Contract sprayers and mid-sized farms need to treat fields that are too wet, steep or small for a tractor. They need a battery-powered six-rotor spraying aircraft that one person can drive to the field in a pickup, unfold, fill and keep flying all day. Between flights the operator changes the battery, and sometimes the tank, with gloves on and without tools. The aircraft lives in spray drift, dust and rain between 0 and 40 °C, and is hosed down every evening.

Customers already own the battery packs and chargers. A pack is a 14-cell, 51.8 V, 28 Ah unit of 9.5 kg. Its body is 84 × 224 × 282 mm, with a channel 30.6 mm wide down each narrow side and a plug that faces down.

We are a mid-sized equipment maker with our own machining, sheet-metal and assembly shops. Regular suppliers do castings, forgings, plastic and rubber mouldings, extrusions, composites, springs, printed parts and circuit boards.

| Target | Value |
|---|---|
| Volume | 600 a year |
| Spray load | 30 litres, 30 kg |
| Mass with battery, tank empty | 38 kg at most |
| Thrust with full tank | at least 1.8 times the weight |
| Hover with full tank, 20 % of charge left | at least 7 min |
| Spraying | at least 8 L/min, at 3.5 bar |
| Landing pad, rotors turning | 3.2 × 3.2 m |
| Folded, blades on | 1300 × 1100 × 1000 mm |
| Folding, battery and tank change | by hand, no tools |
| Weather and washing | 0 to 40 °C, hosed down daily |
| Factory cost without battery | US$ 6,000 |

## Design

**What six rotors must lift**

The limits give 38 kg plus 30 kg of liquid. My tally of the pieces comes out nearer 43 kg empty, so I size for 73 kg, or 716 N. Hover then takes 119 N per rotor.

I choose 960 mm rotors. At 3700 rpm I expect about 245 N from each for 9.5 N m, to be confirmed on a thrust stand. Six give 1470 N, which is 2.05 times the weight. A bought frameless 100 rpm/V outrunner is good for 4.5 N m continuously and 10 N m at peak, so it can turn the rotor directly, without a gearbox. Hover needs 119/245 × 9.5 = 4.6 N m, slightly over the continuous rating until some liquid is gone.

The landing pad would allow rotors of about 1075 mm. The nose and tail arms would then grow by some 100 mm. They fold straight down from a pin 580 mm above the ground and would need about 617 mm. With 960 mm rotors the folded arm ends 63 mm above the ground. Neighbouring discs clear each other by 56 mm.

**A tank that lifts out of the middle**

A closed hub with the tank slung below is the simplest frame. But the tank is 479 mm tall even without its filler neck, and would have to leave downward, with about 60 mm of room. I split the frame instead: two side rails, a hub at each end, and an open bay between them. The tank's shoulder rests on rubber pads on the rails, and two thumb screws hold it down.

Each rail carries one side's thrust in bending. With no relief from the tank that is 245 N × 0.51 m + 122 N × 0.88 m = 232 N m. A 20 × 60 × 2 mm box in 6061-T6 keeps 3,390 mm³ of section modulus at its worst bolt holes, so it sees 68 MPa. Two 8 mm dowels and two M6 screws join each rail end to a corner block. A bonded insert backs the thin wall.

Carbon plate would save less than 1 kg over the four hub decks. The cost aim decides against it, so I use laser-cut 2.5 mm aluminium. End blocks, bulkheads, battery guides and clamps are slices of extrusions for the same reason: a die is cheap at 600 aircraft a year, and most of the shape needs no milling.

The tank is rotationally moulded HDPE with a 3 mm wall. A blow mould would cost far more for 600 tanks. Vertical channels stiffen the belly's front and rear walls, and acetal guides keep the bulging walls off the metal.

**Arms that pass each other**

On each side the two fold pins stand 445 mm apart, while each arm reaches more than 800 mm beyond its pin. Folded flat in one plane, the arms would collide. I roll the side hinges by 16°, so the front arms fold back and up, and the rear arms forward and down. At its motor, each parked arm lies about 195 mm above or below the hinge. Rubber-lined hooks hold the parked arms.

At full thrust the side joint carries 245 N × 0.757 m = 185 N m. An over-centre latch opposite the pin is quick, but thrust bends the joint almost along the pin's axis, where such a latch has little lever. I use a threaded sleeve, M60 × 2, that runs over the joint. Its lip draws a 30° cone home and closes the butt faces all round. A spring catch drops into one of 24 flutes and must be lifted before the sleeve unscrews. Hard anodising keeps the aluminium thread from galling.

The side arms are 50 × 47 mm carbon tube. At the socket's mouth the moment is 245 × 0.681 = 167 N m, which gives 62 MPa. A 40 × 37 mm tube would see 99 MPa and be half as stiff. It is enough for the shorter nose and tail arms, at 54 MPa against several hundred for such tube. A reducer brings the side arms down to 40 mm for the last stretch, so all six motor pods are the same.

**Blades and pods**

A blade of 0.11 kg with its mass at 0.22 m pulls 0.11 × 0.22 × 387² = 3.6 kN at 3700 rpm. A pin held at one end would bend, so each 10 mm pin is pressed into the hub and held at its other end by a top plate. The blades are injection moulded in PA6-GF30. There are twelve per aircraft, so two moulds pay where hand-laid carbon would not fit the cost.

The speed controller lies in a die-cast housing under the motor, in the rotor's wash. The casting is both heat sink and spacer. At 3,600 a year the die is justified. The motor bell is turned, because its bore and magnet seat must run true.

**Power and liquid across the folds**

Each hub has a distribution board for three motors: 3 × 85 = 255 A at peak, through 320 A terminals. A cable pair in the right rail feeds the front board. Motor leads pass through the hinge bores with their plugs on, and lie coiled in the tubes, so folding only draws on the coil.

Two bought 5 L/min diaphragm pumps hang under the front hub, each feeding two booms. The hose crosses each side fold on the axis of its pin, then slides in two clips along the arm. Booms hang on their own pivots and swing aside for parking. Nozzles, pumps, meter, bearings, avionics and the motors' stators and magnet rings are bought.

**Building and opening it**

Each rail gets its screw spacers and cable liner first, then inserts and corner blocks. The middle bulkhead joins the sides. The lower floors are built on the bench and dowelled on. Pumps and landing gear follow, then the arms, which are bonded and riveted beforehand. With the hubs still open I plug in the arms, then fit upper decks, avionics, canopies, propellers, tank and battery. For service, a canopy and an upper deck come off to reach a board, and a pod draws off its tube after its clamp and locating screws.

The battery slides down two guides onto its socket. A thumb latch holds it. The guides' 30 mm tongues fit the pack's 30.6 mm channels. Channel depth, plug and latch stud are assumed, and must be checked on a customer's pack.

**Check against the brief**

- Volume, 600 a year: every process chosen suits it; our machining hours for 3,600 fold joints have still to be added up.
- Spray load: I estimate 30.9 litres below the filler's lip, only 3 % over. Another 1 % of shrinkage would use that up, so the first tank must be measured, and the mould enlarged if it falls short.
- Mass, 38 kg: missed, at an estimated 43 kg. Aluminium decks are part of this. Carbon would return less than 1 of the 5 kg that must go, so before release the frame, fold joints and pods have to be lightened piece by piece and their stresses worked out again, which may raise the cost. The model that follows still has these parts unlightened.
- Thrust: met at 2.05 times the weight, and about 1.9 in air at 40 °C, if the stand confirms 245 N.
- Hover: shaft power is 6 × 4.6 N m × 270 rad/s = 7.5 kW, or about 165 A with losses. 28 Ah × 0.8 / 165 A gives 8.1 min. The charge suffices on paper for 7 min, but the motors would stay above their continuous torque throughout, so this is open.
- Spray flow: not shown; the pumps' 10 L/min is rated at no stated pressure. Their curve must give 8 L/min at 3.5 bar plus hose losses, or larger pumps are needed. The 3.5 bar is to be tested with eight tips that pass 1 L/min each at that pressure.
- Landing pad: met, 2.86 × 2.71 m over the discs.
- Folded size: met, about 1180 × 970 × 905 mm. The rear blades set the width.
- No tools: met; sleeves, catches, thumb screws, hose coupling, sensor plug and battery latch all work by hand. Gloves have still to be tried: the coupling's latch is only 10 mm wide.
- Weather and washing: to be tested.
- Cost: not costed, which must be done before release. Aluminium decks, extruded slices, moulded blades and the rotationally moulded tank serve it.

I accept some weak spots, but not the first or the last. The folded stops have no buffer, so nose and tail arms must be lowered by hand. An arm that slips can strike a leg or crush a hand, so before release each of these two folds needs a damper, which the model that follows still lacks. Pod and propeller, about 2 kg at 0.447 m from the pin, pull with 2 × 9.81 × 0.447 = 8.8 N m when the arm is level. The damper's force and stroke have still to be worked out, and so have mounts that leave the sleeve its 50 mm of travel. Glass-filled blades are less stiff than carbon. I estimate flutter from about 5000 rpm when warm and damp, against 3700 in use, and this needs a test. The full tank's rear wall may bulge about 3 mm, and the motors start each full flight slightly above their continuous torque. At 68 kg hover would take 4.3 N m; if the lightening falls short, they must be stronger.

design.py (build123d, millimetres) builds the pieces and their assembly, and ends with product, the parts list, where each made piece names the folder of its shop programs. Its other words: bodies: what moves as one, the first standing still; joins: how the copies of a body hold; joints: a tree, each at 0 in the pose drawn; stops: copies that meet at the end of a range; couples: gears, screws, belts and cables; cables: drawn only; order: each copy with the way it comes from, and how far; show: about six seconds of the product at work; limbs: a latch, tab or flap that bends as part of its piece; carries: the load of its use; yearly: how many are made in a year; spec: the ratings, loads, sizes and flows of such a product; drives: what moves each axis; tools: tool points with their payload; balances: it walks, flies, swims or balances; tolerances: datums, sizes and fits that matter, by piece. Part 1 of 5:

FILE: design.py
"""Six-rotor crop sprayer, 30 litres. The nose points to -x, the filler cap to -y."""

from collections import defaultdict, namedtuple
from functools import cache
from math import acos, asin, atan2, cos, degrees, hypot, radians, sin, sqrt, tan

from build123d import *


# Arms
ARM_Z = 576
SIDE_ROOT = (221.5, 196.5)
SIDE_SWEEP = 21
SIDE_REACH = 805
SIDE_ROLL = 16
SIDE_FOLD = 113
END_ROOT = (350, 583.5)
END_RISE = 8
END_REACH = 547
END_FOLD = 98
SIDE_TUBE_D, END_TUBE_D, TUBE_WALL = 50, 40, 1.5
BOND_GAP = 0.1

# Fold joint
# The sleeve screws onto the root, and its lip draws the socket's cone home, which closes the butt faces and leaves no play.
SIDE_PIN_X, END_PIN_X = 48, 100
# Unlocked, a side arm hangs on its pin with 17 N m, and with 46 under a hand: 23 and 61 MPa at the outer edges of its two bushes.
PIN_D, PIN_LENGTH, PIN_OFFSET = 8, 32, 18
KNUCKLE_R, KNUCKLE_ROOM, KNUCKLE_BLEND, TONGUE = 8, 11, 3.2, 22
PIN_SEAT, BUSH_D, BUSH_FLANGE = PIN_D - 0.03, 10, (13, 1)
HINGE_BUSH = (BUSH_D + 0.03, PIN_D + 0.05, 8)  # outside, bore, length under the flange
FORK, FORK_R, FORK_DEPTH = TONGUE + 2 * BUSH_FLANGE[1] + 0.2, 4.5, 9  # the slot ends just behind the tongue, and leaves the face of the folded stop standing
ROOT_FLANGE_D, ROOT_PCD, ROOT_DOWELS = 60, 40, (22, -18)  # the dowels stand unevenly, so that a root fits one way only
HINGE_D, HINGE_PITCH, HINGE_THREAD = 57.6, 2, (-24, -13)  # M60 x 2
CONE_X, CONE_ANGLE, TAIL_D, LIP_D = 17.5, 30, 53.5, 54
RING_BORE, RING_CORD, RING_GROOVE, SKIRT_D = 57, 2, 3, 60.5  # O-ring 57 x 2, squeezed 12 %: it keeps grit out of the thread
RING_X = HINGE_THREAD[0] - RING_GROOVE / 2
CABLE_BORE, SOCKET_BORE = 25, 24  # an XT90 plug is 23.1 across its corners
SLEEVE_D, SLEEVE_BACK, SLEEVE_AHEAD, SLEEVE_TRAVEL = 66, 29, 27, 50
FLUTES, FLUTE_DEPTH, FLUTE_FLOOR, FLUTE_RAMP, FLUTE_X = 24, 1.5, 4, 2.6, -15  # ratchet teeth for the catch, and a grip for a glove
TUBE_SEAT, SOCKET_END, TAIL_GROOVES = 22, 76, (46, 51, 56, 61, 66)  # the open sleeve's lip still rides on the socket's tail
RIVET_X, RIVET_D, RIVET_HOLE, RIVET_HEAD, RIVET_ANGLES = 34, 3.2, 3.3, 5.6, (0, 90, 180, 270)  # they clock the tube while its glue sets
REDUCER_X, REDUCER_SPIGOT, REDUCER_CONE, STUB_SEAT, REDUCER_RIVET = -160, 36, 34, -33, -22

# Frame
HUB_Z, HUB_H, DECK_T = 546, 60, 2.5
HUB_TOP = HUB_Z + HUB_H
DECK_LOW, DECK_TOP = HUB_Z - DECK_T, HUB_TOP + DECK_T
RAIL_Y, RAIL_W, RAIL_WALL, RAIL_END = 156, 20, 2, 186
RAIL_IN, RAIL_OUT = RAIL_Y - RAIL_W / 2, RAIL_Y + RAIL_W / 2
BLOCK_WALL, BLOCK_FACE, BLOCK_Y, BLOCK_SPAN, BLOCK_R = 12, 32, 174, (136, 288), 4.2
HOOK_X, HOOK_BOLTS, TAIL_SCREWS = 156, (28, 36), [(281, z) for z in (-12, 12)]
# Each rail end carries 150 N m at full thrust: two dowels take it in shear, and two M6 screws clamp block, rail and insert, metal on metal
RAIL_SCREWS, RAIL_DOWELS, RAIL_DOWEL, RAIL_SINK = [(153.5, z) for z in (-18, 18)], (143, 169), (8, 14), 13.5
RAIL_DOWEL_POSITION, RAIL_DOWEL_PASS = 0.02, 8.1  # both dowels carry the rail's moment: their holes are reamed on the mill in insert and block, and drilled in the rail
# A rubber liner carries the cables through each rail and out over its edges; it is bonded in with the inserts, which squeeze it and so clamp the cables
TRUNK_D, TRUNK_PITCH, CABLE_LINER, LINER_END, LINER_SQUEEZE = 10, 12, (12, 25), RAIL_END + 8, 0.6
INSERT_WEB, INSERT_CHANNEL, INSERT_SCREW = RAIL_W - 2 * RAIL_WALL - CABLE_LINER[0] + LINER_SQUEEZE, CABLE_LINER[1] - LINER_SQUEEZE, (146, RAIL_Y)
INSERT_PLAY = (0.6, 1)  # in width and height, for the scatter of both extrusions: the dowels place an insert, and epoxy fills the gap
DOWEL_D, DOWEL_LENGTH, DOWEL_OUT = 4, 10, 2.3  # what stands on a lower deck is dowelled to it
DOWEL_SLOT, DOWEL_RELIEF = (5, 4.2), 4.2  # one dowel of a pair locates; the other only stops turning, in a slot of the deck or a wider hole of the root
CORNER_DOWEL, END_DOWELS, BULKHEAD_DOWELS, GUIDE_DOWELS = (252, 175), [(329.5, y) for y in (-28, 28)], (-60, 60), [(154, 123), (227, 123)]
FLANK_FOOT, WINDOW_X, WINDOW_H, WINDOW_DEPTH = (178.5, BLOCK_Y), (12, 31), 44, 1.5  # the window in a corner block's flank is blind
BRACKET_SCREWS = [(266, 160), (282, 160)]
END_SCREWS = [(x, y) for x in (320, 339) for y in (-28, 28)]
BULKHEAD_W, BULKHEAD_FLANGE, BULKHEAD_WEB = 11, 10, 2.5
FRONT_BULKHEAD_X, MID_BULKHEAD_X, REAR_BULKHEAD_X = 186, 81, 248
FRONT_BULKHEAD_SCREWS, REAR_BULKHEAD_SCREWS = (-134, -95, -28, 28, 95, 134), (-95, 95)
GUIDE_Y, GUIDE_WALL, GUIDE_PLAY, GUIDE_SCREWS = 118, 3, 0.3, [(146, 124), (219, 123)]
TANK_GUIDE_SCREWS, TANK_GUIDE_Z, TANK_GUIDE_T, INSERT_D = (-58, 50), 556, 6, 5
END_GUIDE_W, END_GUIDE_Z, END_GUIDE_T, END_GUIDE_BEVEL = 60, (532, 610), 4, 2  # the tank's front and rear walls lean on these, 1.5 away when empty
END_GUIDE_SCREWS, END_GUIDE_SCREW_Z, END_GUIDE_SINK, GUIDE_SPACER = (-18, 18), 601, 9.6, 25
FRONT_DECK_X = FRONT_BULKHEAD_X - BULKHEAD_W / 2 - GUIDE_SPACER  # the decks' edges back the front pair
CRUSH_SLEEVE = (6, 4.3, RAIL_W - RAIL_WALL)  # round each screw through a rail; it stands on the inner wall
POST_BACK = 7

# Canopies
CANOPY_Z, CANOPY_WALL, CANOPY_DRAFT, CANOPY_Y = 545, 2.5, 1.5, 177
FRONT_CANOPY_X, REAR_CANOPY_X = (178, 398), (238, 393)
NOTCH_X, NOTCH_Z, ARCH_W = 290, 611, 64
RIDGE_Z, REAR_CANOPY_Z, WELL_Z = 701, 651, 638
CANOPY_SCREW_Z, FRONT_CANOPY_SCREWS, REAR_CANOPY_SCREWS = 622, (192, 274), (251, 274)
ROOF_SCREW, ROOF_DIMPLES = (247, 147), [(186, 75), (186, 160)]

# Tank and battery
TANK_X, TANK_HALF, TANK_Y, TANK_Z, TANK_WALL, TANK_VALLEY = -15, 157, 215, (612, 728), 3, 2
BELLY_X, BELLY_Y, BELLY_Z, BELLY_R = (-150, 70), 138, 308, 14
BELLY_CHANNEL = (24, 40, 16)  # stiffens the front and the rear wall: half width at its floor and at its mouth, depth
DENT_Z, DENT_LENGTH, DENT_R, DENT_DEPTH = (387, 427, 467), 32, 10, 2.5  # at both ends of each flank
SUMP_X, SUMP_Y, SUMP_Z, SUMP_FALL = (-92, 36), 116, 249, (0.2, 0.28)  # its floor falls to a gutter under the outlet
TANK_SCREW_Y, TANK_SCREW_Z, TANK_DIMPLE, THUMB_SCREW = 90, 551, (10, 10), 25  # two thumb screws hold the tank down
FILLER_TOP, FILLER_TILT, FILLER_D, FILLER_PITCH = (-189, 757), 35, 120, 6
VENT_Y, OUTLET_Z, SENSOR_SPOT = 100, 280, (56, 287)
# Spin-welded bosses for G1 and G3/8: thread, pitch, flange, spigot, height, length
Port = namedtuple("Port", "d pitch flange spigot height length")
BIG_PORT, SMALL_PORT = Port(33.25, 2.309, 48, 44, 7, 18), Port(16.66, 1.337, 30, 26, 7, 14)
BATTERY_X, BATTERY_SIZE, BATTERY_Z = 190, (84, 224, 282), 403
CHANNEL_W, CHANNEL_Y, CHANNEL_FLARE = 30.6, 104, (5, 9)  # down each side of the pack; its mouth is flared so much over so far
BATTERY_HEAD = (3.5, 620)  # overhang, underside
BATTERY_PAD, BATTERY_CORNER, PLUG_H, PLUG_BEVEL = (3, 70), 6, 28, (12, 8)  # pad behind the plug: height, half width
HANDLE_Y, HANDLE_FOOT, HANDLE_BAR = 90, (28, 28, 9), (22, 3, 8)  # bar: width, underside, top
HANDLE_LIFT, HANDLE_POST, HANDLE_HEAD, HANDLE_NECK = 32, 8, (12, 4), 12  # it lies flat, and pulls up on two headed posts to leave 35 for a glove
LATCH_X, LATCH_W, LATCH_T, LATCH_SCREWS, LATCH_Z, LATCH_STUD = 163, 18, 0.8, (-9, 9), 648, (8, 119.5)  # stud: across, its tip's y
SOCKET_X, SOCKET_TOP, SOCKET_HALF, SOCKET_R = 268, 641, (16.5, 48), 5
SOCKET_SCREWS, BLADE_Y, BLADE_SIZE, BLADE_PLAY = (-10, 10), 20, (18, 2, 17), 0.8

# Motor pod: x along the tube, z up the shaft
MOUNT_X, MOUNT_D, MOUNT_TOP, MOUNT_FLANGE = (-34, 52), 47, 24, 4
MOUNT_EARS, CLAMP_SCREWS, CLAMP_Z, LOCATING_SCREWS, WINDOWS = (-26, 28), (-14, 16), -34, (-8, 7), (-21, 20)
TUBE_END, LEAD_X, LEAD_HOLE = 28, 39, 15
MOUNT_FOOT = (15, -39, -43)  # half width, top, underside
PHASE_X, PHASE_Y, PHASE_HOLE, PHASE_Z, BULLET = (-9, 0, 9), 26.6, 6.5, 31.5, (6, 12)
POD_X, POD_W, POD_Z, POD_WALL, HUMP = (-82, 52), 66, (26, 49), 2.2, (-59, 57)
POD_BOLTS = [(x, y) for x in (-22, 22) for y in (-27.5, 27.5)]
POD_SCREWS = [(-50, -27), (-50, 27)]
MOTOR_D, STATOR_D, STATOR_SEAT, STATOR_Z, STATOR_H, SLOTS, MAGNETS = 104, 96, 42, 62, 20, 36, 42
SHAFT_D, BEARING_D, BEARING_W, BEARING_Z = 12, 28, 8, (55, 75)  # bearing 6001
CAN_Z, BELL_Z, BELL_VENTS = (57, 88), 92, 18
HUB_SCREWS = [(x, y) for x in (-10, 10) for y in (-8, 8)]
PIVOT_R, PROP_HUB_W, PROP_HUB_BLOCK, HUB_EAR = 38, 30, 45, 6
PROP_R, BLADE_NECK, BLADE_ROOT_T, BLADE_BORE, TOP_PLATE_T = 480, 30, 10, 12, 4
# A blade pulls 3.6 kN at 3700 rpm. Its pin lies in reamed holes of hub and top plate and bears 120 MPa; eye and neck bear 21 MPa, and 57 at the pockets' ends.
PIVOT_D, PIVOT_SPIGOT, PIVOT_HEAD = 10, 8, (13, 1.5)
EYE_HUB, EYE_RIM, EYE_WEB, EYE_RIB = 3.8, 2.6, 4.4, 2.5  # the eye is ribbed instead of solid
WASHER_T, BLADE_SPRING, SPRING_ROOM = 1, (20, 10.5, 0.5), 0.7  # a wave washer, 2 high when free, sets the friction of the fold
PROP_Z = (BELL_Z + HUB_EAR, BELL_Z + HUB_EAR + SPRING_ROOM + 2 * WASHER_T + BLADE_ROOT_T)
BLADE_BUSH = (BLADE_BORE - 0.06, PIVOT_D, BLADE_ROOT_T - 0.4)  # outside, bore, length; bonded, so that it puts no hoop stress on the eye
# Blade rows: x from the bolt, leading edge, trailing edge, height of the leading edge, pitch angle, thickness, and how far the eye's section has become the aerofoil.
# Its own pull takes most of the lift off its neck. Blades are weighed, paired within 0.2 g and balanced on their hub.
EYE_ROW, NECK_STEPS = (16, BLADE_NECK / 2, -BLADE_NECK / 2, 0, 0, BLADE_ROOT_T, 0), 16
BLADE_ROWS = [(78, 24, -60, 8.5, 14, 6, 1), (260, 17.5, -35.5, 7, 12, 5, 1), (PROP_R - PIVOT_R, 11, -11, 5, 8, 2.8, 1)]
# Poles of a section: share of the chord, and of the thickness at the eye and in the aerofoil. The aerofoil's mass lies at 40 % of its chord, so that it flutters only above 5000 rpm, warm and damp.
SECTION_POLES = [(0.002, 0.5, 0.1), (0.02, 1, 0.4), (0.06, 1, 0.8), (0.26, 1, 1.24), (0.62, 1, 0.46), (0.94, 1, 0.06), (0.98, 1, 0), (0.998, 0.5, 0)]
TRAILING_EDGE_T, CAMBER, EYE_POCKET_END = 0.9, 0.03, 37
GATE_FLAT_X = 0.2 - BLADE_NECK / 2  # behind the eye, where the gate is cut off
LAMP_BOARD_X, LAMP_BOARD_T, LAMP_SCREW_Y = 54, 1.6, 11

# Spray booms
BOOM_X, BOOM_DROP, NOZZLE_X, NOZZLE_DROP = -110, 175, 141, 52
BOOM_STOWED, BOOM_TANG, BOOM_SHOULDER = 30, 10, 15
STRUT_D, STRUT_WALL, BRANCH_D, BRANCH_WALL, BRANCH_R = 14, 1.5, 12, 1, 25
TEE_HALF, TEE_SEAT, TEE_STEM, TEE_INLET = 36, 22, (10, 30), -16
EYE_TANG, EYE_SEAT, EYE_LENGTH, EYE_D = 4, 20, 52, 19
EAR_REACH, EAR_T = 10, 4
HOSE_D, HOSE_DROP, HOSE_SWING = 6, 15, 46  # the swing counts from the rolled hinge's pin

# Landing gear
LEG_D, LEG_WALL, LEG_R, FOOT_D = 25, 1.4, 62, 40
LEG_TOP, KNEE_Z, SKID_CORNER, SKID_END = (186, 158), 440, (434, 292), 283
LEG_EARS, LEG_SOCKET_D, LEG_SOCKET_H, LEG_FLANGE, LEG_BOLT_Z = [(-24, 12), (24, 12), (0, -24)], 32, 32, 5, 523
BRACE_Z, BAR_Y = 227, 56
SKID_SPIGOT = (22, 1.5, 80)

# Electrics
BOARD_X, BOARD_SIZE, BOARD_T, STANDOFF_H = 280, (48, 190), 3.2, 20
BOARD_HOLES = [(x, y) for x in (-19, 19) for y in (-89, 89)]
POLE_Y, POST_HOLE = 35, 24  # plus and minus stand too far apart for their lugs to meet, however they turn
ARM_SOCKETS = [(-12, 0, 0), (0, 70, 90), (0, -70, -90)]  # their pins
AUX_SOCKETS = [(-11, -56, 180), (-11, 56, 180), (11, -58, 0)]
FUSES, FUSE_PINS, FUSE_HOLE = [(7.5, -31.5), (7.5, 31.5), (17.5, -31.5)], (-17.1, -9.5, 9.5, 17.1), 2  # clips for 6.3 x 32 cartridges, which lie along y
PUMP_X, PUMP_Y, PUMP_PORT_Z, PUMP_PORT_Y, PUMP_PLATE_T, PUMP_SINK = 280, 65, -68, 16, 4, 9
PUMP_SCREWS = [(x, y) for x in (-22, 22) for y in (-22, 22)]
PUMP_PORT_X, HOSE_SEAT = 40, 15
PUMP_PLATE_SCREWS = [(x, y) for x in (258, 302) for y in (-104, 104)]
LOWER_GROMMETS, UPPER_GROMMETS, CAMERA_GROMMET, GROMMET_HOLE = [(222, -56), (222, 56)], [(222, -62), (222, 62)], (298, 0), 20
GROMMET_LEADS, LEAD_D = [(3, -2.5), (3, 2.5), (-2.5, -3), (-2.5, 3)], 2.5
Y_PIECE = (236, 128)
HANGER_T, HANGER_REACH, HANGER_DROP, HANGER_SCREWS = 2, 12, 72, [(-18, -57), (18, -57)]

PITCH = {3: 0.5, 4: 0.7, 5: 0.8, 6: 1, 8: 1}
CLEAR = {3: 3.4, 4: 4.5, 5: 5.5, 6: 6.6, 8: 9}
UP, DOWN, AHEAD, BACK, LEFT, RIGHT = (0, 0, 1), (0, 0, -1), (1, 0, 0), (-1, 0, 0), (0, 1, 0), (0, -1, 0)
ON_FLOOR = (Align.CENTER, Align.CENTER, Align.MIN)
HANGING = (Align.CENTER, Align.CENTER, Align.MAX)
SIGNS = (-1, 1)


# ---------------------------------------------------------------- features

Bore = namedtuple("Bore", "at along d depth thread sink", defaults=(0, 0))


def tapped(at, along, size, length):
    """A thread of that length; the core hole goes three pitches further."""
    return Bore(at, along, size, length + 3 * PITCH[size], length)


def dowel_hole(at, along, d, depth):
    """Reamed H7, with a lead-in."""
    return Bore(at, along, d, depth, sink=d + 0.8)


def drill(holes):
    sizes, sinks = defaultdict(list), defaultdict(list)
    for hole in holes:
        mouth = Plane(hole.at, z_dir=hole.along)
        sizes[hole.d, hole.thread or hole.depth].append(mouth)
        if hole.thread:
            sizes[hole.d - PITCH[hole.d], hole.depth].append(mouth)
        if hole.sink:
            sinks[hole.sink, hole.d - 0.2].append(mouth)
    for (d, depth), mouths in sizes.items():
        with Locations(*mouths):
            Cylinder(d / 2, depth, align=ON_FLOOR, mode=Mode.SUBTRACT)
    for (wide, narrow), mouths in sinks.items():
        with Locations(*mouths):
            Cone(wide / 2, narrow / 2, (wide - narrow) / 2, align=ON_FLOOR, mode=Mode.SUBTRACT)


def block(x, y, z, mode=Mode.ADD):
    """A box between two values on each axis."""
    with Locations((sum(x) / 2, sum(y) / 2, sum(z) / 2)):
        return Box(abs(x[1] - x[0]), abs(y[1] - y[0]), abs(z[1] - z[0]), mode=mode)


def boss(at, along, d, length, mode=Mode.ADD, draft=0):
    with Locations(Plane(at, z_dir=along)):
        if draft:
            Cone(d / 2, d / 2 - length * tan(radians(draft)), length, align=ON_FLOOR, mode=mode)
        else:
            Cylinder(d / 2, length, align=ON_FLOOR, mode=mode)


def outline(points, radius=0):
    """A polygon with rounded corners; a third number gives a corner its own radius."""
    area = sum(a[0] * b[1] - b[0] * a[1] for a, b in zip(points, [*points[1:], points[0]]))
    with BuildSketch() as shape:
        Polygon(*[p[:2] for p in (points if area > 0 else points[::-1])], align=None)
        for x, y, *own in points:
            if r := (own or [radius])[0]:
                fillet(shape.vertices().sort_by_distance((x, y, 0))[0], r)
    return shape.sketch


def both_sides(points):
    """Half an outline, completed across the x axis."""
    return [*points, *[(x, -y, *r) for x, y, *r in points[::-1]]]


def oblong(length, width, radius=0):
    return outline(both_sides([(s * length / 2, width / 2) for s in SIGNS]), radius)


def turned(profile, axis=Axis.Z, mode=Mode.ADD):
    """Revolves (radius, place along the axis) about x or z."""
    section = Plane.XZ * outline(profile) if axis == Axis.Z else outline([(s, r) for r, s in profile])
    revolve(section, axis, mode=mode)


def corners(points, radius):
    """For each corner of a path: where its bend starts, its middle, where it ends, and its centre."""
    points, found = [Vector(p) for p in points], []
    for a, b, c in zip(points, points[1:], points[2:]):
        come, go = (b - a).normalized(), (c - b).normalized()
        half, inward = radians(come.get_angle(go)) / 2, (go - come).normalized()
        centre = b + inward * (radius / cos(half))
        found.append((b - come * (radius * tan(half)), centre - inward * radius, b + go * (radius * tan(half)), centre))
    return found


def bent_tube(points, radius, d, wall):
    with BuildPart() as tube:
        with BuildLine() as path:
            here = points[0]
            for start, middle, end, _ in corners(points, radius):
                Line(here, start)
                ThreePointArc(start, middle, end)
                here = end
            Line(here, points[-1])
        with BuildSketch(Plane(points[0], z_dir=Vector(points[1]) - Vector(points[0]))):
            Circle(d / 2)
            Circle(d / 2 - wall, mode=Mode.SUBTRACT)
        sweep(path=path.wire())
    return tube.part


def strip_section(points, radius, thickness):
    """The edge view of a bent strip whose middle runs through the points."""
    with BuildSketch() as section:
        with BuildLine():
            FilletPolyline(*points, radius=radius + thickness / 2)
        trace(line_width=thickness)
    return section.sketch


def radial(x, r, angle):
    """A frame on a round about the x axis, whose z points outward; angle 0 is the top."""
    return Rot(angle, 0, 0) * Pos(x, 0, r)


def hole_in(frame, d, depth, sink=0):
    return Bore(frame.position, heading(frame, DOWN), d, depth, sink=sink)


def plain_tube(d, wall, length, holes=()):
    with BuildPart() as tube:
        turned([(d / 2 - wall, 0), (d / 2, 0), (d / 2, length), (d / 2 - wall, length)], Axis.X)
        drill(holes)
    return tube.part


def plate(shape, thickness, holes=()):
    """A flat piece with round holes (x, y, d)."""
    with BuildPart() as flat:
        with BuildSketch():
            add(shape)
            for x, y, d in holes:
                with Locations((x, y)):
                    Circle(d / 2, mode=Mode.SUBTRACT)
        extrude(amount=thickness)
    return flat.part


def facet(at, fall_x, fall_y):
    """A roof plane through a point that falls so much per millimetre along x and y."""
    return Plane(at, z_dir=(fall_x, fall_y, 1))


# ---------------------------------------------------------------- where the arms stand

def side_arm_frame(sx=1, sy=1):
    way = (sx * sin(radians(SIDE_SWEEP)), sy * cos(radians(SIDE_SWEEP)), 0)
    return Plane((sx * SIDE_ROOT[0], sy * SIDE_ROOT[1], ARM_Z), x_dir=way, z_dir=UP).location


def end_arm_frame(sx=1):
    return Rot(0, 0, 90 - 90 * sx) * Pos(END_ROOT[0], 0, END_ROOT[1]) * Rot(0, -END_RISE, 0)


END_ROLL = Rot(-90, 0, 0)  # nose and tail fold down


def side_roll(sx, sy):
    """Turns the hinge so that its +y is the side it folds to: front arms back and up, rear arms forward and down."""
    return Rot(degrees(atan2(-sx * sin(radians(SIDE_ROLL)), sx * sy * cos(radians(SIDE_ROLL)))), 0, 0)


def spot(frame, *point):
    return (frame * Pos(*point)).position


def heading(frame, way):
    return spot(frame, *way) - frame.position


def on_face(back, across):
    """A point of the corner block's plan, behind and along the face that carries the hinge."""
    return tuple(spot(side_arm_frame(), -back, across, 0))[:2]


ROOT_SCREWS = [(ROOT_PCD / 2 * cos(radians(a)), ROOT_PCD / 2 * sin(radians(a))) for a in (45, 135, 225, 315)]
HOOK_HOLES = [(x * HOOK_BOLTS[0] / 2, z * HOOK_BOLTS[1] / 2) for x in SIGNS for z in SIGNS]
POST = on_face(POST_BACK, 0)
CORNER_SCREW = on_face(BLOCK_WALL / 2, BLOCK_FACE - 6)
LEG_SCREWS = [(LEG_TOP[0] + x, LEG_TOP[1] + y) for x, y in LEG_EARS]


# ---------------------------------------------------------------- frame

def corner_block_section():
    return outline([
        (BLOCK_SPAN[0], RAIL_OUT), (RAIL_END - 2, RAIL_OUT), (*on_face(BLOCK_WALL, BLOCK_FACE - 6), BLOCK_R), (*on_face(BLOCK_WALL, -23), BLOCK_R),
        (252, 165, 8), (259, 154, 3), (BLOCK_SPAN[1], 154, 3), (BLOCK_SPAN[1], 166, 3), (270, 166, 8), (264, BLOCK_Y, 4),
        on_face(0, -BLOCK_FACE), on_face(0, BLOCK_FACE), (*FLANK_FOOT, BLOCK_R), (BLOCK_SPAN[0], BLOCK_Y)], 1)


def root_seat_holes(hinge):
    inward = heading(hinge, BACK)
    return [Bore(hinge.position, inward, CABLE_BORE, BLOCK_WALL + 0.5, sink=CABLE_BORE + 2),
            *[Bore(spot(hinge, 0, y, z), inward, CLEAR[5], BLOCK_WALL + 0.5) for y, z in ROOT_SCREWS],
            *[dowel_hole(spot(hinge, 0, y, 0), inward, DOWEL_D, 7) for y in ROOT_DOWELS]]


def floor_dowel_hole(x, y, z, along):
    return dowel_hole((x, y, z), along, DOWEL_D, DOWEL_LENGTH + 0.5)


def corner_block_holes(hand):
    """Hand 1 serves rear right and, upside down, front right; hand -1 the left side."""
    holes = root_seat_holes(side_arm_frame() * side_roll(1, 1))
    holes += [tapped((HOOK_X + x, BLOCK_Y, ARM_Z + z), RIGHT, 4, 9.5) for x, z in HOOK_HOLES]
    holes += [Bore((x, BLOCK_Y, ARM_Z + z), RIGHT, CLEAR[6], 9, sink=RAIL_SINK) for x, z in RAIL_SCREWS]
    holes += [dowel_hole((x, RAIL_OUT, ARM_Z), LEFT, RAIL_DOWEL[0], 9) for x in RAIL_DOWELS]
    holes += [tapped((x, RAIL_OUT, ARM_Z + z), RIGHT, 3, 7) for x, z in TAIL_SCREWS]
    for z, along in ((HUB_TOP, DOWN), (HUB_Z, UP)):
        holes += [tapped((x, y, z), along, 4, 12) for x, y in (*BRACKET_SCREWS, CORNER_SCREW, LEG_SCREWS[0])]
        holes += [Bore((*POST, z), along, 6, 24, 21), floor_dowel_hole(*CORNER_DOWEL, z, along)]
    flip = lambda p: (tuple(p)[0], hand * tuple(p)[1], tuple(p)[2])
    return [h._replace(at=flip(h.at), along=flip(h.along)) for h in holes]


def corner_block_plan(hand):
    return corner_block_section() if hand > 0 else corner_block_section().mirror(Plane.XZ)


def flank_frame(hand):
    """On the flank between the hinge's face and the hook: x toward the hook, z outward."""
    start, end = (Vector(x, hand * y, ARM_Z) for x, y in (on_face(0, BLOCK_FACE), FLANK_FOOT))
    return Plane(start, x_dir=end - start, z_dir=(end - start).cross(Vector(UP)) * hand)


def flank_window():
    return outline(both_sides([(x, WINDOW_H / 2) for x in WINDOW_X]), 3.2)


def make_corner_block(hand):
    with BuildPart() as part:
        extrude(Pos(0, 0, HUB_Z) * corner_block_plan(hand), HUB_H, dir=UP)
        extrude(flank_frame(hand) * flank_window(), -WINDOW_DEPTH, mode=Mode.SUBTRACT)
        drill(corner_block_holes(hand))
    return part.part


def end_block_section():
    """Seen along the rotor's shaft; x = 0 is the face that carries the hinge."""
    return outline(both_sides([(0, 34), (-42, 34, 4), (-42, 22, 4), (-BLOCK_WALL, 22)]), 1)


def end_block_holes():
    holes = root_seat_holes(end_arm_frame() * END_ROLL)
    for z, along in ((HUB_TOP, DOWN), (HUB_Z, UP)):
        holes += [tapped((x, y, z), along, 4, 11) for x, y in END_SCREWS]
    return holes + [floor_dowel_hole(x, y, HUB_Z, UP) for x, y in END_DOWELS]


def make_end_block():
    with BuildPart() as part:
        extrude(end_arm_frame() * end_block_section(), HUB_H, both=True)
        block((0, 400), (-50, 50), (HUB_Z, HUB_TOP), Mode.INTERSECT)
        drill(end_block_holes())
    return part.part


BULKHEAD_PORTS = [s * (HUB_H - BULKHEAD_FLANGE - 2) / 2 for s in SIGNS]
SLEEVE_SPOTS = [(MID_BULKHEAD_X, z) for z in BULKHEAD_PORTS] + [(x, TANK_GUIDE_Z - ARM_Z) for x in TANK_GUIDE_SCREWS]


def rail_holes(hand):
    """Hand 1 is the right rail, whose outer wall looks to +y."""
    outer, inward, wall = hand * RAIL_W / 2, (0, -hand, 0), RAIL_WALL + 3
    holes = [Bore((x, outer, z), inward, d, depth) for x, z in SLEEVE_SPOTS for d, depth in ((CLEAR[4], RAIL_W + 2), (CRUSH_SLEEVE[0], wall))]
    holes += [Bore((s * x, outer, z), inward, CLEAR[6], wall) for s in SIGNS for x, z in RAIL_SCREWS]
    holes += [Bore((s * x, outer, 0), inward, RAIL_DOWEL_PASS, wall) for s in SIGNS for x in RAIL_DOWELS]
    return holes + [Bore((s * INSERT_SCREW[0], 0, t * HUB_H / 2), (0, 0, -t), CLEAR[4], wall) for s in SIGNS for t in SIGNS]


def make_side_rail(hand):
    with BuildPart() as rail:
        with BuildSketch(Plane.YZ):
            Rectangle(RAIL_W, HUB_H)
            Rectangle(RAIL_W - 2 * RAIL_WALL, HUB_H - 2 * RAIL_WALL, mode=Mode.SUBTRACT)
        extrude(amount=RAIL_END, both=True)
        drill(rail_holes(hand))
    return rail.part


INSERT_Y, INSERT_Z = RAIL_W / 2 - RAIL_WALL, (HUB_H - INSERT_PLAY[1]) / 2 - RAIL_WALL


def rail_insert_section():
    """Seen along the rail; its web lies on the outer wall, and the cable liner in its channel."""
    inner = INSERT_PLAY[0] - INSERT_Y
    return outline(both_sides([(INSERT_Y, INSERT_Z), (inner, INSERT_Z), (inner, INSERT_CHANNEL / 2), (INSERT_Y - INSERT_WEB, INSERT_CHANNEL / 2, 2)]), 1)


def rail_insert_holes():
    holes = [tapped((x, INSERT_Y, z), RIGHT, 6, 12) for x, z in RAIL_SCREWS] + [dowel_hole((x, INSERT_Y, 0), RIGHT, RAIL_DOWEL[0], INSERT_WEB + 3) for x in RAIL_DOWELS]
    return holes + [tapped((INSERT_SCREW[0], 0, s * INSERT_Z), (0, 0, -s), 4, 9) for s in SIGNS]


def make_rail_insert():
    with BuildPart() as insert:
        extrude(Plane.YZ.offset(BLOCK_SPAN[0]) * rail_insert_section(), RAIL_END - BLOCK_SPAN[0])
        drill(rail_insert_holes())
    return insert.part


CHANNEL_MIDDLE = RAIL_Y - INSERT_WEB / 2


def cable_liner_section():
    with BuildSketch() as shape:
        RectangleRounded(*CABLE_LINER, 4)
        with GridLocations(0, TRUNK_PITCH, 1, 2):
            Circle(TRUNK_D / 2, mode=Mode.SUBTRACT)
    return shape.sketch


def make_cable_liner():
    with BuildPart() as liner:
        extrude(Plane.YZ * cable_liner_section(), LINER_END, both=True)
    return liner.part


def bulkhead_section():
    w, web, top = BULKHEAD_W / 2, BULKHEAD_WEB / 2, HUB_H / 2
    half = [(w, top), (w, top - BULKHEAD_FLANGE), (web, top - BULKHEAD_FLANGE - 4, 3), (web, BULKHEAD_FLANGE + 4 - top, 3), (w, BULKHEAD_FLANGE - top), (w, -top)]
    return outline([*half, *[(-x, -y, *r) for x, y, *r in half]], 0.6)


BULKHEAD_HALF = {"front": RAIL_IN - BOND_GAP, "middle": RAIL_IN, "rear": GUIDE_Y - BOND_GAP}


def bulkhead_holes(which):
    guides = [tapped((-BULKHEAD_W / 2, s * TANK_SCREW_Y + y, END_GUIDE_SCREW_Z - ARM_Z), AHEAD, 4, BULKHEAD_W + 2) for s in SIGNS for y in END_GUIDE_SCREWS if which != "rear"]
    if which == "middle":
        return [*guides, *[tapped((0, s * RAIL_IN, z), (0, -s, 0), 4, 12) for s in SIGNS for z in BULKHEAD_PORTS],
                *[tapped((BULKHEAD_W / 2, s * TANK_SCREW_Y, TANK_SCREW_Z - ARM_Z), BACK, 6, BULKHEAD_W + 2) for s in SIGNS]]
    places_ = FRONT_BULKHEAD_SCREWS if which == "front" else REAR_BULKHEAD_SCREWS
    return [*guides, *[tapped((0, y, s * HUB_H / 2), (0, 0, -s), 4, 11) for s in SIGNS for y in places_], *[floor_dowel_hole(0, y, -HUB_H / 2, UP) for y in BULKHEAD_DOWELS]]


def make_bulkhead(which):
    with BuildPart() as part:
        extrude(Plane.XZ * bulkhead_section(), BULKHEAD_HALF[which], both=True)
        drill(bulkhead_holes(which))
    return part.part


TONGUE_X, TONGUE_Y = [BATTERY_X + s * (CHANNEL_W / 2 - GUIDE_PLAY) for s in SIGNS], CHANNEL_Y + GUIDE_PLAY
TONGUE_OUTLINE = [(TONGUE_X[0], GUIDE_Y, 1), (TONGUE_X[0], TONGUE_Y, 2), (TONGUE_X[1], TONGUE_Y, 2), (TONGUE_X[1], GUIDE_Y, 1)]


def battery_guide_section():
    """Its tongue runs in the pack's channel, and its fin shuts the hub off from the tank's bay."""
    start, end, (front, back), w = BLOCK_SPAN[0], REAR_BULKHEAD_X + BULKHEAD_W / 2, TONGUE_X, GUIDE_WALL
    web, pad, fin = GUIDE_Y + w, GUIDE_Y + 11, RAIL_IN - BOND_GAP
    return outline([(start, GUIDE_Y), *TONGUE_OUTLINE, (end, GUIDE_Y), (end, web), (234, web, 2), (231, pad - 1, 2), (215, pad - 1, 2), (212, web, 2),
                    (back - w, web, 2), (back - w, TONGUE_Y + w, 1), (front + w, TONGUE_Y + w, 1), (front + w, web, 2), (170, web, 2), (167, pad, 2),
                    (start + w, pad, 2), (start + w, fin), (start, fin)], 0.5)


def battery_guide_holes():
    holes = [tapped((x, y, s * HUB_H / 2), (0, 0, -s), 4, 10) for s in SIGNS for x, y in GUIDE_SCREWS]
    holes += [floor_dowel_hole(x, y, s * HUB_H / 2, (0, 0, -s)) for s in SIGNS for x, y in GUIDE_DOWELS]
    return holes + [tapped((LATCH_X, GUIDE_Y, z), LEFT, 4, 7) for z in LATCH_SCREWS]


def make_battery_guide():
    with BuildPart() as part:
        extrude(battery_guide_section(), HUB_H / 2, both=True)
        drill(battery_guide_holes())
    return part.part


# The battery's latch: x runs up from the guide's middle, z away from the pack. Its hole drops over the pack's stud; a thumb on its tab frees it.
LATCH_R, LATCH_PLAY = 4, 0.2
LATCH_PATH = [(LATCH_SCREWS[0] - 6, LATCH_T / 2), (LATCH_Z - ARM_Z + 14, LATCH_T / 2), (LATCH_Z - ARM_Z + 34, 10)]
LATCH_HOLES = [*[(x, 0, CLEAR[4]) for x in LATCH_SCREWS], (LATCH_Z - ARM_Z + LATCH_PLAY - 0.75, 0, LATCH_STUD[0] + 1.5)]


def make_battery_latch():
    with BuildPart() as latch:
        extrude(Plane.XZ * strip_section(LATCH_PATH, LATCH_R, LATCH_T), LATCH_W / 2, both=True)
        drill([Bore((x, y, 1), DOWN, d, 2) for x, y, d in LATCH_HOLES])
    return latch.part


def both_hands(points):
    return [(x, s * y) for x, y in points for s in SIGNS]


FRONT_PLAN = [(FRONT_CANOPY_X[0], CANOPY_Y, 8), (326, CANOPY_Y, 55), (FRONT_CANOPY_X[1], 106, 55)]
REAR_PLAN = [(REAR_CANOPY_X[0], CANOPY_Y, 8), (346, CANOPY_Y, 30), (REAR_CANOPY_X[1], 138, 34)]


def bay_screws(front):
    """Those of the bulkhead and, at the rear, of the battery guides."""
    return [(FRONT_BULKHEAD_X, y) for y in FRONT_BULKHEAD_SCREWS] if front else [(REAR_BULKHEAD_X, y) for y in REAR_BULKHEAD_SCREWS] + both_hands(GUIDE_SCREWS)


def floor_dowel_pairs(front):
    guides = [] if front else [[(x, s * y) for x, y in GUIDE_DOWELS] for s in SIGNS]
    return [END_DOWELS, [(FRONT_BULKHEAD_X if front else REAR_BULKHEAD_X, y) for y in BULKHEAD_DOWELS], *guides]


def floor_reamings(front):
    spots = both_hands([CORNER_DOWEL]) + [first for first, _ in floor_dowel_pairs(front)]
    return [dowel_hole((x, y, DECK_T), DOWN, DOWEL_D, DECK_T + 3) for x, y in spots]


def deck_blank(front, upper):
    """x points away from the tank. The battery's weight lies on the rear upper deck's two tongues, over those of the guides."""
    plan = FRONT_PLAN if front else REAR_PLAN
    rim = 5.5 if upper else 4
    inboard = [(BLOCK_SPAN[0], RAIL_IN), (FRONT_DECK_X, RAIL_IN - 4, 6)] if front else [(BLOCK_SPAN[0], GUIDE_Y), *TONGUE_OUTLINE, (REAR_CANOPY_X[0], GUIDE_Y, 1)]
    wing = [(NOTCH_X - 1, CANOPY_Y - rim, 0), (NOTCH_X - 1, CANOPY_Y + 2), (*on_face(0, -BLOCK_FACE - 13), 0), on_face(0, BLOCK_FACE + 1), (177, BLOCK_Y), (BLOCK_SPAN[0], BLOCK_Y)]
    nose = [(plan[2][0] - rim, plan[2][1] - rim / 2, plan[2][2] - rim), (plan[1][0] - rim / 2, CANOPY_Y - rim, plan[1][2] - rim)]
    with BuildSketch() as shape:
        add(outline(both_sides([*nose, *wing, *inboard]), 2))
        if upper:
            with Locations((END_ROOT[0] - 4, 0)):
                Rectangle(80, 400, align=(Align.MIN, Align.CENTER), mode=Mode.SUBTRACT)
        else:
            for first, second in floor_dowel_pairs(front):
                with Locations(second):
                    SlotOverall(*DOWEL_SLOT, rotation=90 if first[0] == second[0] else 0, mode=Mode.SUBTRACT)
    screws = both_hands([*BRACKET_SCREWS, CORNER_SCREW, INSERT_SCREW, *(LEG_SCREWS[:1] if upper else LEG_SCREWS[:2] if front else LEG_SCREWS)]) + END_SCREWS + bay_screws(front)
    holes = [(x, y, CLEAR[4]) for x, y in screws] + [(x, y, CLEAR[6]) for x, y in both_hands([POST])]
    if not upper:
        holes += [(BOARD_X + x, y, 4.2) for x, y in BOARD_HOLES] + [(*CAMERA_GROMMET, GROMMET_HOLE)]
    if front:
        holes += [(x, y, GROMMET_HOLE) for x, y in (UPPER_GROMMETS if upper else LOWER_GROMMETS)]
    if front and not upper:
        holes += [(x, y, 5.4) for x, y in PUMP_PLATE_SCREWS] + [(x, y, 4.2) for x, y in both_hands([Y_PIECE])]
    if upper and not front:
        holes += [(SOCKET_X, s * POLE_Y, POST_HOLE) for s in SIGNS] + [(SOCKET_X + x, 0, CLEAR[4]) for x in SOCKET_SCREWS] + [(x, y, CLEAR[3]) for x, y in both_hands([ROOF_SCREW])]
    return plate(shape.sketch, DECK_T, holes)


def make_deck(front, upper):
    blank = deck_blank(front, upper)
    with BuildPart() as deck:
        add(blank)
        drill([] if upper else floor_reamings(front))
    return deck.part


def tank_guide_outline():
    return outline([(2 - BLOCK_SPAN[0], 522), (MID_BULKHEAD_X - 7, 522), (MID_BULKHEAD_X - 7, HUB_TOP), (2 - BLOCK_SPAN[0], HUB_TOP)], 5)


def make_tank_guide():
    return plate(tank_guide_outline(), TANK_GUIDE_T, [(x, TANK_GUIDE_Z, INSERT_D) for x in TANK_GUIDE_SCREWS])


def end_guide_section():
    """Seen across the aircraft; x = 0 is its back, and the tank lies toward -x."""
    (low, top), face, bevel = END_GUIDE_Z, -END_GUIDE_T, END_GUIDE_BEVEL
    return outline([(0, low), (0, top), (face + bevel, top), (face, top - bevel), (face, low + bevel), (face + bevel, low)])


def end_guide_holes():
    """For its own screws, which lie below its face, and for a thumb screw."""
    holes = [Bore((-END_GUIDE_T, y, END_GUIDE_SCREW_Z), AHEAD, CLEAR[4], END_GUIDE_T + 2, sink=END_GUIDE_SINK) for y in END_GUIDE_SCREWS]
    return holes + [Bore((-END_GUIDE_T, 0, TANK_SCREW_Z), AHEAD, CLEAR[6], END_GUIDE_T + 2)]


def make_tank_end_guide():
    with BuildPart() as guide:
        extrude(Plane.XZ * end_guide_section(), END_GUIDE_W / 2, both=True)
        drill(end_guide_holes())
    return guide.part


def make_tank_pad():
    return plate(outline(both_sides([(-70, RAIL_W / 2), (70, RAIL_W / 2)]), 3), TANK_Z[0] - HUB_TOP)


HANGER_PATH = [(-8, -HANGER_T / 2), (HANGER_REACH + HANGER_T / 2, -HANGER_T / 2), (HANGER_REACH + HANGER_T / 2, -HANGER_DROP)]
HANGER_W = 70
HANGER_HOLES = [*[(y, z, CLEAR[3]) for y, z in HANGER_SCREWS], (0, HANGER_SCREWS[0][1], 12)]


def make_hanger():
    """Carries a camera or the flow meter under a deck."""
    with BuildPart() as part:
        extrude(Plane.XZ * strip_section(HANGER_PATH, HANGER_T, HANGER_T), HANGER_W / 2, both=True)
        drill([Bore((0, y, 0), DOWN, CLEAR[4], 3) for _, y in END_SCREWS[:2]])
        drill([Bore((HANGER_REACH, y, z), AHEAD, d, 3) for y, z, d in HANGER_HOLES])
    return part.part


def parked_tube():
    """Where the folded rear right arm crosses the plane of its hook: out from the block, and away from the arms' level."""
    folded = side_arm_frame() * side_roll(1, 1) * Pos(SIDE_PIN_X, PIN_OFFSET, 0) * Rot(0, 0, SIDE_FOLD) * Pos(0, -PIN_OFFSET, 0)
    way = heading(folded, AHEAD)
    at = folded.position + way * ((-HOOK_X - folded.position.X) / way.X)
    return round(at.Y - BLOCK_Y, 1), round(ARM_Z - at.Z, 1)


HOOK_SEAT, HOOK_SEAT_R, HOOK_T, HOOK_RIB, HOOK_BASE, LINER_T = parked_tube(), 32, 17, 2.4, 4, 5
HOOK_THROAT, LINER_MOUTH = 58, 47  # the hook backs the liner's lips, which the 50 tube has to squeeze past
HOOK_MOUTH = Rot(0, 0, -SIDE_ROLL * cos(radians(SIDE_FOLD)))  # it faces the arriving tube


def hook_outline():
    x, y = HOOK_SEAT
    with BuildSketch() as shape:
        add(outline([(1, -22), (17, -22, 8), (33, 18, 60), (x - 14, y - 44, 20), (x + 19, y - 40, 3), (x + 19, y + 40, 3), (x - 22, y + 43, 26), (x - 46, y + 2, 30), (9, 34, 20), (1, 22)]))
        with Locations(Pos(*HOOK_SEAT) * HOOK_MOUTH):
            Circle(HOOK_SEAT_R, mode=Mode.SUBTRACT)
            Rectangle(60, HOOK_THROAT, align=(Align.MIN, Align.CENTER), mode=Mode.SUBTRACT)
    return shape.sketch


def hook_holes():
    return [Bore((0, y, z), AHEAD, CLEAR[4], HOOK_BASE + 0.5) for z, y in HOOK_HOLES]


def hook_body():
    with BuildSketch() as pockets:
        add(hook_outline())
        offset(amount=-HOOK_RIB)
        with Locations((0, 0)):
            Rectangle(2 * HOOK_BASE + 2, 80, mode=Mode.SUBTRACT)
        for k in range(6):
            with Locations((14 + 6.5 * k, 1 + 21 * k)):
                Rectangle(70, HOOK_RIB, rotation=22 if k % 2 else -52, mode=Mode.SUBTRACT)
    cells = [f for f in pockets.faces() if f.area > 40]
    with BuildPart() as hook:
        extrude(hook_outline(), HOOK_T / 2, taper=0.7)
        for cell in cells:
            extrude(Pos(0, 0, HOOK_T / 2) * -cell, (HOOK_T - HOOK_RIB) / 2, taper=0.7, mode=Mode.SUBTRACT)
        extrude(outline([(0, -25), (HOOK_BASE, -25), (HOOK_BASE, 25), (0, 25)]), 19, taper=0.6)
        block((0, 1), (-24, 24), (0, 18))
        mirror(about=Plane.XY)
    return hook.part


def make_parking_hook():
    with BuildPart() as hook:
        add(hook_body())
        drill(hook_holes())
    return hook.part


def make_hook_liner():
    with BuildSketch() as shape:
        Circle(HOOK_SEAT_R)
        Circle(HOOK_SEAT_R - LINER_T, mode=Mode.SUBTRACT)
        with Locations(HOOK_MOUTH * Pos(sqrt((HOOK_SEAT_R - LINER_T) ** 2 - (LINER_MOUTH / 2) ** 2), 0)):
            Rectangle(40, 80, align=(Align.MIN, Align.CENTER), mode=Mode.SUBTRACT)
    return plate(shape.sketch, 12)


# ---------------------------------------------------------------- canopies (x points away from the tank)

def canopy_walls(plan, inset):
    with BuildPart() as walls:
        with BuildSketch(Plane.XY.offset(CANOPY_Z)):
            add(outline(both_sides(plan)))
            if inset:
                offset(amount=-inset)
        extrude(amount=170, taper=CANOPY_DRAFT)
    return walls.part


def shoulder_edges(part):
    """The edges between a canopy's walls and its roof."""
    roof = {e for f in part.faces() if f.normal_at().Z > 0.2 for e in f.edges()}
    return [e for f in part.faces() if abs(f.normal_at().Z) < 0.1 for e in f.edges() if e in roof]


def valley_edges(part):
    """The edges at the foot of the ridge's steep flanks."""
    flanks = {e for f in part.faces() if 0.8 < abs(f.normal_at().Y) < 0.95 and f.geom_type == GeomType.PLANE for e in f.edges()}
    cheeks = {e for f in part.faces() if 0.1 < abs(f.normal_at().Y) < 0.36 and f.bounding_box().size.Y > 50 for e in f.edges()}
    return [e for e in part.edges() if e in flanks and e in cheeks]


CHEEK_FALL = (0.02, 0.33)
CHEEK = facet((178, 60, 674), *CHEEK_FALL)


@cache
def front_canopy_body(inset=0):
    with BuildPart() as cheek:
        block((150, 420), (0, 200), (500, 760))
        for plane in (CHEEK, facet((306, 60, 672), 0.55, 0.16)):
            split(bisect_by=plane.offset(-inset), keep=Keep.BOTTOM)
        fillet(cheek.edges().sort_by_distance((315, 100, 662))[0], 70 - inset)
        block((150, 420), (20, 200), (500, 760), Mode.INTERSECT)
        mirror(about=Plane.XZ)
    with BuildPart() as ridge:
        block((150, 420), (-130, 130), (500, RIDGE_Z - inset))
        for plane in (facet((306, 0, RIDGE_Z), 0.62, 0), *[facet((306, s * 45, RIDGE_Z), 0, s * 1.9) for s in SIGNS]):
            split(bisect_by=plane.offset(-inset), keep=Keep.BOTTOM)
        fillet([e for e in ridge.edges() if e.center().Z > 650 and 160 < e.center().X < 410], 9 - inset)
    with BuildPart() as body:
        add(cheek.part)
        add(ridge.part)
        fillet(valley_edges(body.part), 4 + inset)
        add(canopy_walls(FRONT_PLAN, inset), mode=Mode.INTERSECT)
        fillet(shoulder_edges(body.part), 3.5 - inset)
    return body.part

@cache
def rear_canopy_body(inset=0):
    with BuildPart() as body:
        add(canopy_walls(REAR_PLAN, inset))
        with BuildSketch(Plane.XZ):
            add(outline([(200, 500), (420, 500), (420, REAR_CANOPY_Z - 9 - inset), (345, REAR_CANOPY_Z - inset, 300), (200, REAR_CANOPY_Z - inset)]))
        extrude(amount=200, both=True, mode=Mode.INTERSECT)
        fillet(shoulder_edges(body.part), 3.5 - inset)
        with BuildSketch(Plane.XY.offset(WELL_Z - inset)):  # well for the battery's plug
            add(outline(both_sides([(200, 56 + inset), (292 + inset, 56 + inset)]), 12 + inset))
        with BuildSketch(Plane.XY.offset(REAR_CANOPY_Z + 2 - inset)):
            add(outline(both_sides([(190, 66 + inset), (302 + inset, 66 + inset)]), 22 + inset))
        loft(mode=Mode.SUBTRACT)
        with Locations((272, 130, REAR_CANOPY_Z - 7 - inset)):  # dish for an antenna
            Cone(17 + inset / 2, 24 + inset / 2, 10, align=ON_FLOOR, mode=Mode.SUBTRACT)
    return body.part


def canopy_wall_y(z):
    return CANOPY_Y - (z - CANOPY_Z) * tan(radians(CANOPY_DRAFT))


def canopy_screw_frames(front):
    return [Plane((x, s * canopy_wall_y(CANOPY_SCREW_Z), CANOPY_SCREW_Z), z_dir=(0, s, tan(radians(CANOPY_DRAFT)))).location
            for x in (FRONT_CANOPY_SCREWS if front else REAR_CANOPY_SCREWS) for s in SIGNS]


def canopy_holes(front):
    holes = [Bore(spot(f, 0, 0, 0.2), heading(f, DOWN), CLEAR[3], 5) for f in canopy_screw_frames(front)]
    return holes + [Bore((x, y, REAR_CANOPY_Z), DOWN, CLEAR[3], 5) for x, y in ([] if front else both_hands([ROOF_SCREW]))]


def arch_frame(front):
    """In the middle of a canopy's end wall, on the arm's axis: x up the wall, z outward."""
    lean, rise = tan(radians(CANOPY_DRAFT)), tan(radians(END_RISE))
    foot = (FRONT_CANOPY_X if front else REAR_CANOPY_X)[1] - CANOPY_WALL / 2
    out = (foot - END_ROOT[0] - lean * (END_ROOT[1] - CANOPY_Z)) / (1 + lean * rise)
    return Plane((END_ROOT[0] + out, 0, END_ROOT[1] + out * rise), x_dir=(-lean, 0, 1), z_dir=(1, 0, lean)).location


def arch_outline(grown, drop):
    """The opening for the nose or tail arm, which widens toward its foot."""
    r, lean = ARCH_W / 2 + grown, radians(CANOPY_DRAFT)
    side = [(r * sin(lean), r * cos(lean)), (-drop, r / cos(lean) + drop * tan(lean))]
    with BuildSketch() as arch:
        with BuildLine():
            sides = Polyline(both_sides(side))
            ThreePointArc(sides @ 0, (r, 0), sides @ 1)
        make_face()
    return arch.sketch


def canopy_moulding(front):
    body = front_canopy_body if front else rear_canopy_body
    lean = 1.2
    with BuildPart() as shell:
        add(body())
        add(body(CANOPY_WALL), mode=Mode.SUBTRACT)
        extrude(Plane.XZ * outline([(150, 540), (NOTCH_X + 2 * lean, 540), (NOTCH_X, NOTCH_Z, 3), (150, NOTCH_Z)]), 200, both=True, mode=Mode.SUBTRACT)
        extrude(arch_frame(front) * arch_outline(0, ARCH_W), 4 * CANOPY_WALL, both=True, mode=Mode.SUBTRACT)
        if not front:
            with BuildSketch(Plane.XY.offset(REAR_CANOPY_Z - 10)):
                with Locations((SOCKET_X, 0)):
                    RectangleRounded(36, 100, 5)
            extrude(amount=-8, mode=Mode.SUBTRACT)
        for x, y in both_hands(ROOF_DIMPLES) * front:
            boss((x, y, CHEEK.origin.Z - CHEEK_FALL[0] * (x - CHEEK.origin.X) - CHEEK_FALL[1] * (abs(y) - CHEEK.origin.Y) + 2), DOWN, 4.5, 2.8, Mode.SUBTRACT, draft=5)
    return shell.part


def make_canopy(front):
    with BuildPart() as canopy:
        add(canopy_moulding(front))
        drill(canopy_holes(front))
    return canopy.part


def canopy_bracket_section():
    top, foot = CANOPY_SCREW_Z + 5, DECK_TOP + 3
    wall = lambda z: canopy_wall_y(z) - CANOPY_WALL
    return outline([(153, DECK_TOP), (wall(DECK_TOP), DECK_TOP), (wall(top), top), (wall(top) - 5, top), (wall(foot) - 5, foot, 1), (153, foot)], 0.5)


def canopy_bracket_span(front):
    return (FRONT_CANOPY_SCREWS if front else REAR_CANOPY_SCREWS)[0] - 6, NOTCH_X - 2


def canopy_bracket_holes(front, hand):
    holes = [Bore((x, hand * y, DECK_TOP + 3), DOWN, CLEAR[4], 5) for x, y in BRACKET_SCREWS]
    return holes + [tapped(spot(f, 0, 0, -CANOPY_WALL), heading(f, DOWN), 3, 6) for f in canopy_screw_frames(front) if f.position.Y * hand > 0]


def make_canopy_bracket(front, hand):
    start, end = canopy_bracket_span(front)
    section = Plane.YZ.offset(start) * canopy_bracket_section()
    with BuildPart() as part:
        extrude(section if hand > 0 else section.mirror(Plane.XZ), end - start, dir=AHEAD)
        drill(canopy_bracket_holes(front, hand))
    return part.part


def make_canopy_gasket(front):
    x, y = (FRONT_CANOPY_X if front else REAR_CANOPY_X)[0], CANOPY_Y - 4
    return plate(outline(both_sides([(x, y + 4, 4), (NOTCH_X - 3, y + 4), (NOTCH_X - 3, y), (x + 4.2, y)])), 3)


SKIRT_SEAL_X, SKIRT_SEAL_T, SKIRT_SQUEEZE = NOTCH_X - 2, 8, 2.3  # of foam, between a corner block's tail and the canopy's skirt
SKIRT_SEAL_LAP = 9  # glued to the tail's end
FLOOR_GASKET_T = 4


def make_floor_gasket(front):
    """Lies on a lower deck's rim and wipes the canopy's skirt."""
    with BuildSketch() as shape:
        add(outline(both_sides(FRONT_PLAN if front else REAR_PLAN)))
        rim = offset(amount=0.4 - CANOPY_WALL)
        add(offset(rim, -8, mode=Mode.PRIVATE), mode=Mode.SUBTRACT)
        split(bisect_by=Plane.YZ.offset(SKIRT_SEAL_X + SKIRT_SEAL_T), keep=Keep.TOP)
    return plate(shape.sketch, FLOOR_GASKET_T)


def make_skirt_seal():
    """x runs up from the block's middle, y outward from its tail's outer face."""
    lip = [(z - ARM_Z, canopy_wall_y(z) - CANOPY_WALL + SKIRT_SQUEEZE - RAIL_OUT) for z in (HUB_TOP, HUB_Z)]
    return plate(outline([(-HUB_H / 2, -SKIRT_SEAL_LAP), (HUB_H / 2, -SKIRT_SEAL_LAP), *lip], 1), SKIRT_SEAL_T)


def socket_outline(grown=0):
    return oblong(*[2 * (v + grown) for v in SOCKET_HALF], SOCKET_R + grown)


def make_socket_seal():
    """Lies in the rear canopy's well, and is stretched round the battery socket."""
    return plate(socket_outline(5.5) - socket_outline(-0.4), 2.5)


ARM_SEAL_LIPS, ARM_SEAL_LAP, ARM_SEAL_SQUEEZE = (3, 1.5), 4, 0.3  # inner and outer lip, and how far they lap the wall


def arm_seal_groove():
    """Its half width, and how far it runs below the arm's axis."""
    return (CANOPY_WALL - ARM_SEAL_SQUEEZE) / 2, round(arch_frame(False).position.Z - CANOPY_Z, 1)


def arm_seal_bore():
    with BuildPart() as bore:
        with Locations(Rot(0, END_RISE - CANOPY_DRAFT, 0)):
            Cylinder(ROOT_FLANGE_D / 2 - ARM_SEAL_SQUEEZE, 30)
    return bore.part


def make_arm_seal():
    """Stretched over the hinge's root. The canopy's arch is pushed down into its groove, and its inner lip stands on the floor gasket."""
    (half, drop), (inner, outer), bore = arm_seal_groove(), ARM_SEAL_LIPS, arm_seal_bore()
    stand = round(arch_frame(True).position.Z - HUB_Z - FLOOR_GASKET_T + ARM_SEAL_SQUEEZE, 1)
    with BuildPart() as seal:
        extrude(arch_outline(ARM_SEAL_SQUEEZE, drop), half, both=True)
        extrude(Pos(0, 0, half) * arch_outline(ARM_SEAL_LAP, drop), outer, dir=UP)
        extrude(Pos(0, 0, -half) * arch_outline(ARM_SEAL_LAP, stand), inner, dir=DOWN)
        add(bore, mode=Mode.SUBTRACT)
        chamfer(seal.edges().filter_by(GeomType.ELLIPSE), 0.8)
    return seal.part


# ---------------------------------------------------------------- fold joints (x along the arm, the pin at x = 0 toward +y)

def root_profile(pin_x):
    r, flange, bore, (start, end) = HINGE_D / 2, ROOT_FLANGE_D / 2, CABLE_BORE / 2, HINGE_THREAD
    groove = [(flange, start - RING_GROOVE), (RING_BORE / 2, start - RING_GROOVE), (RING_BORE / 2, start), (flange, start)]
    return [(bore + 0.6, -pin_x), (flange - 0.6, -pin_x), (flange, 0.6 - pin_x), *groove, (flange, end), (r, end + flange - r), (r, KNUCKLE_R + 0.5), (bore, KNUCKLE_R + 0.5), (bore, 0.6 - pin_x)]


def cone_x(d):
    """Where the locking cone has that diameter."""
    return CONE_X + (HINGE_D - d) / 2 / tan(radians(CONE_ANGLE))


def socket_profile(tube_d):
    r, bore, seat, tail = HINGE_D / 2, SOCKET_BORE / 2, (tube_d + BOND_GAP) / 2, TAIL_D / 2
    edge = 0.5 if tube_d == SIDE_TUBE_D else 3
    return [(bore, -KNUCKLE_R - 0.5), (r, -KNUCKLE_R - 0.5), (r, CONE_X), (tail, cone_x(TAIL_D)), (tail, SOCKET_END - edge), (tail - edge, SOCKET_END),
            (seat + 0.4, SOCKET_END), (seat, SOCKET_END - 0.4), (seat, TUBE_SEAT), (bore + 4, TUBE_SEAT), (bore, TUBE_SEAT - 8)]


TAIL_GROOVE_W, TAIL_GROOVE_R = 1, TAIL_D / 2 - 0.3
RIVET_SEATS = [radial(RIVET_X, TAIL_D / 2, angle) for angle in RIVET_ANGLES]


def socket_holes(tube_d):
    return [hole_in(at, RIVET_HOLE, (TAIL_D - tube_d) / 2 + 2, RIVET_HEAD) for at in RIVET_SEATS]


def hinge_half_outline(side, relief, knuckle):
    """What stays of a hinge half, seen along the pin: up to the butt face and the slanted stop, with the knuckle or with room for the other's."""
    slant = (side * 20 * tan(radians(relief)), PIN_OFFSET + 20)
    with BuildSketch() as shape:
        add(outline([(0, -40), (0, PIN_OFFSET), slant, (side * 100, slant[1]), (side * 100, -40)]))
        with Locations((0, PIN_OFFSET)):
            Circle(KNUCKLE_R if knuckle else KNUCKLE_ROOM, mode=Mode.ADD if knuckle else Mode.SUBTRACT)
        if knuckle:
            fillet([v for v in shape.vertices() if abs(hypot(v.X, v.Y - PIN_OFFSET) - KNUCKLE_R) < 0.01 and v.X * side > -0.01], KNUCKLE_BLEND)
    return shape.sketch


def fork_slot():
    """Room for the tongue and the flanges of its bushes, seen along the arm."""
    return outline(both_sides([(PIN_OFFSET - KNUCKLE_ROOM - 2, FORK / 2, FORK_R), (40, FORK / 2)]))


# The catch is screwed to a flat on the root, opposite the pin; x = 0 is the pin's place
CATCH_SEAT, CATCH_FOOT, CATCH_SCREWS = radial(0, ROOT_FLANGE_D / 2 - 1, 90), (-48, -35.5), (-44.5, -38.5)
CATCH_FLAT = (CATCH_FOOT[0] - 1, -SLEEVE_BACK - 2)
CATCH_T, CATCH_W, CATCH_R, CATCH_FREE, TOOTH_W, TOOTH_X = 0.6, 12, 2.5, 3, 3.4, -7  # FREE: degrees that it is bent further than it sits
FLANGE_SCREWS = [radial(-40, ROOT_FLANGE_D / 2, angle) for angle in (0, 180)]  # on the nose and tail roots
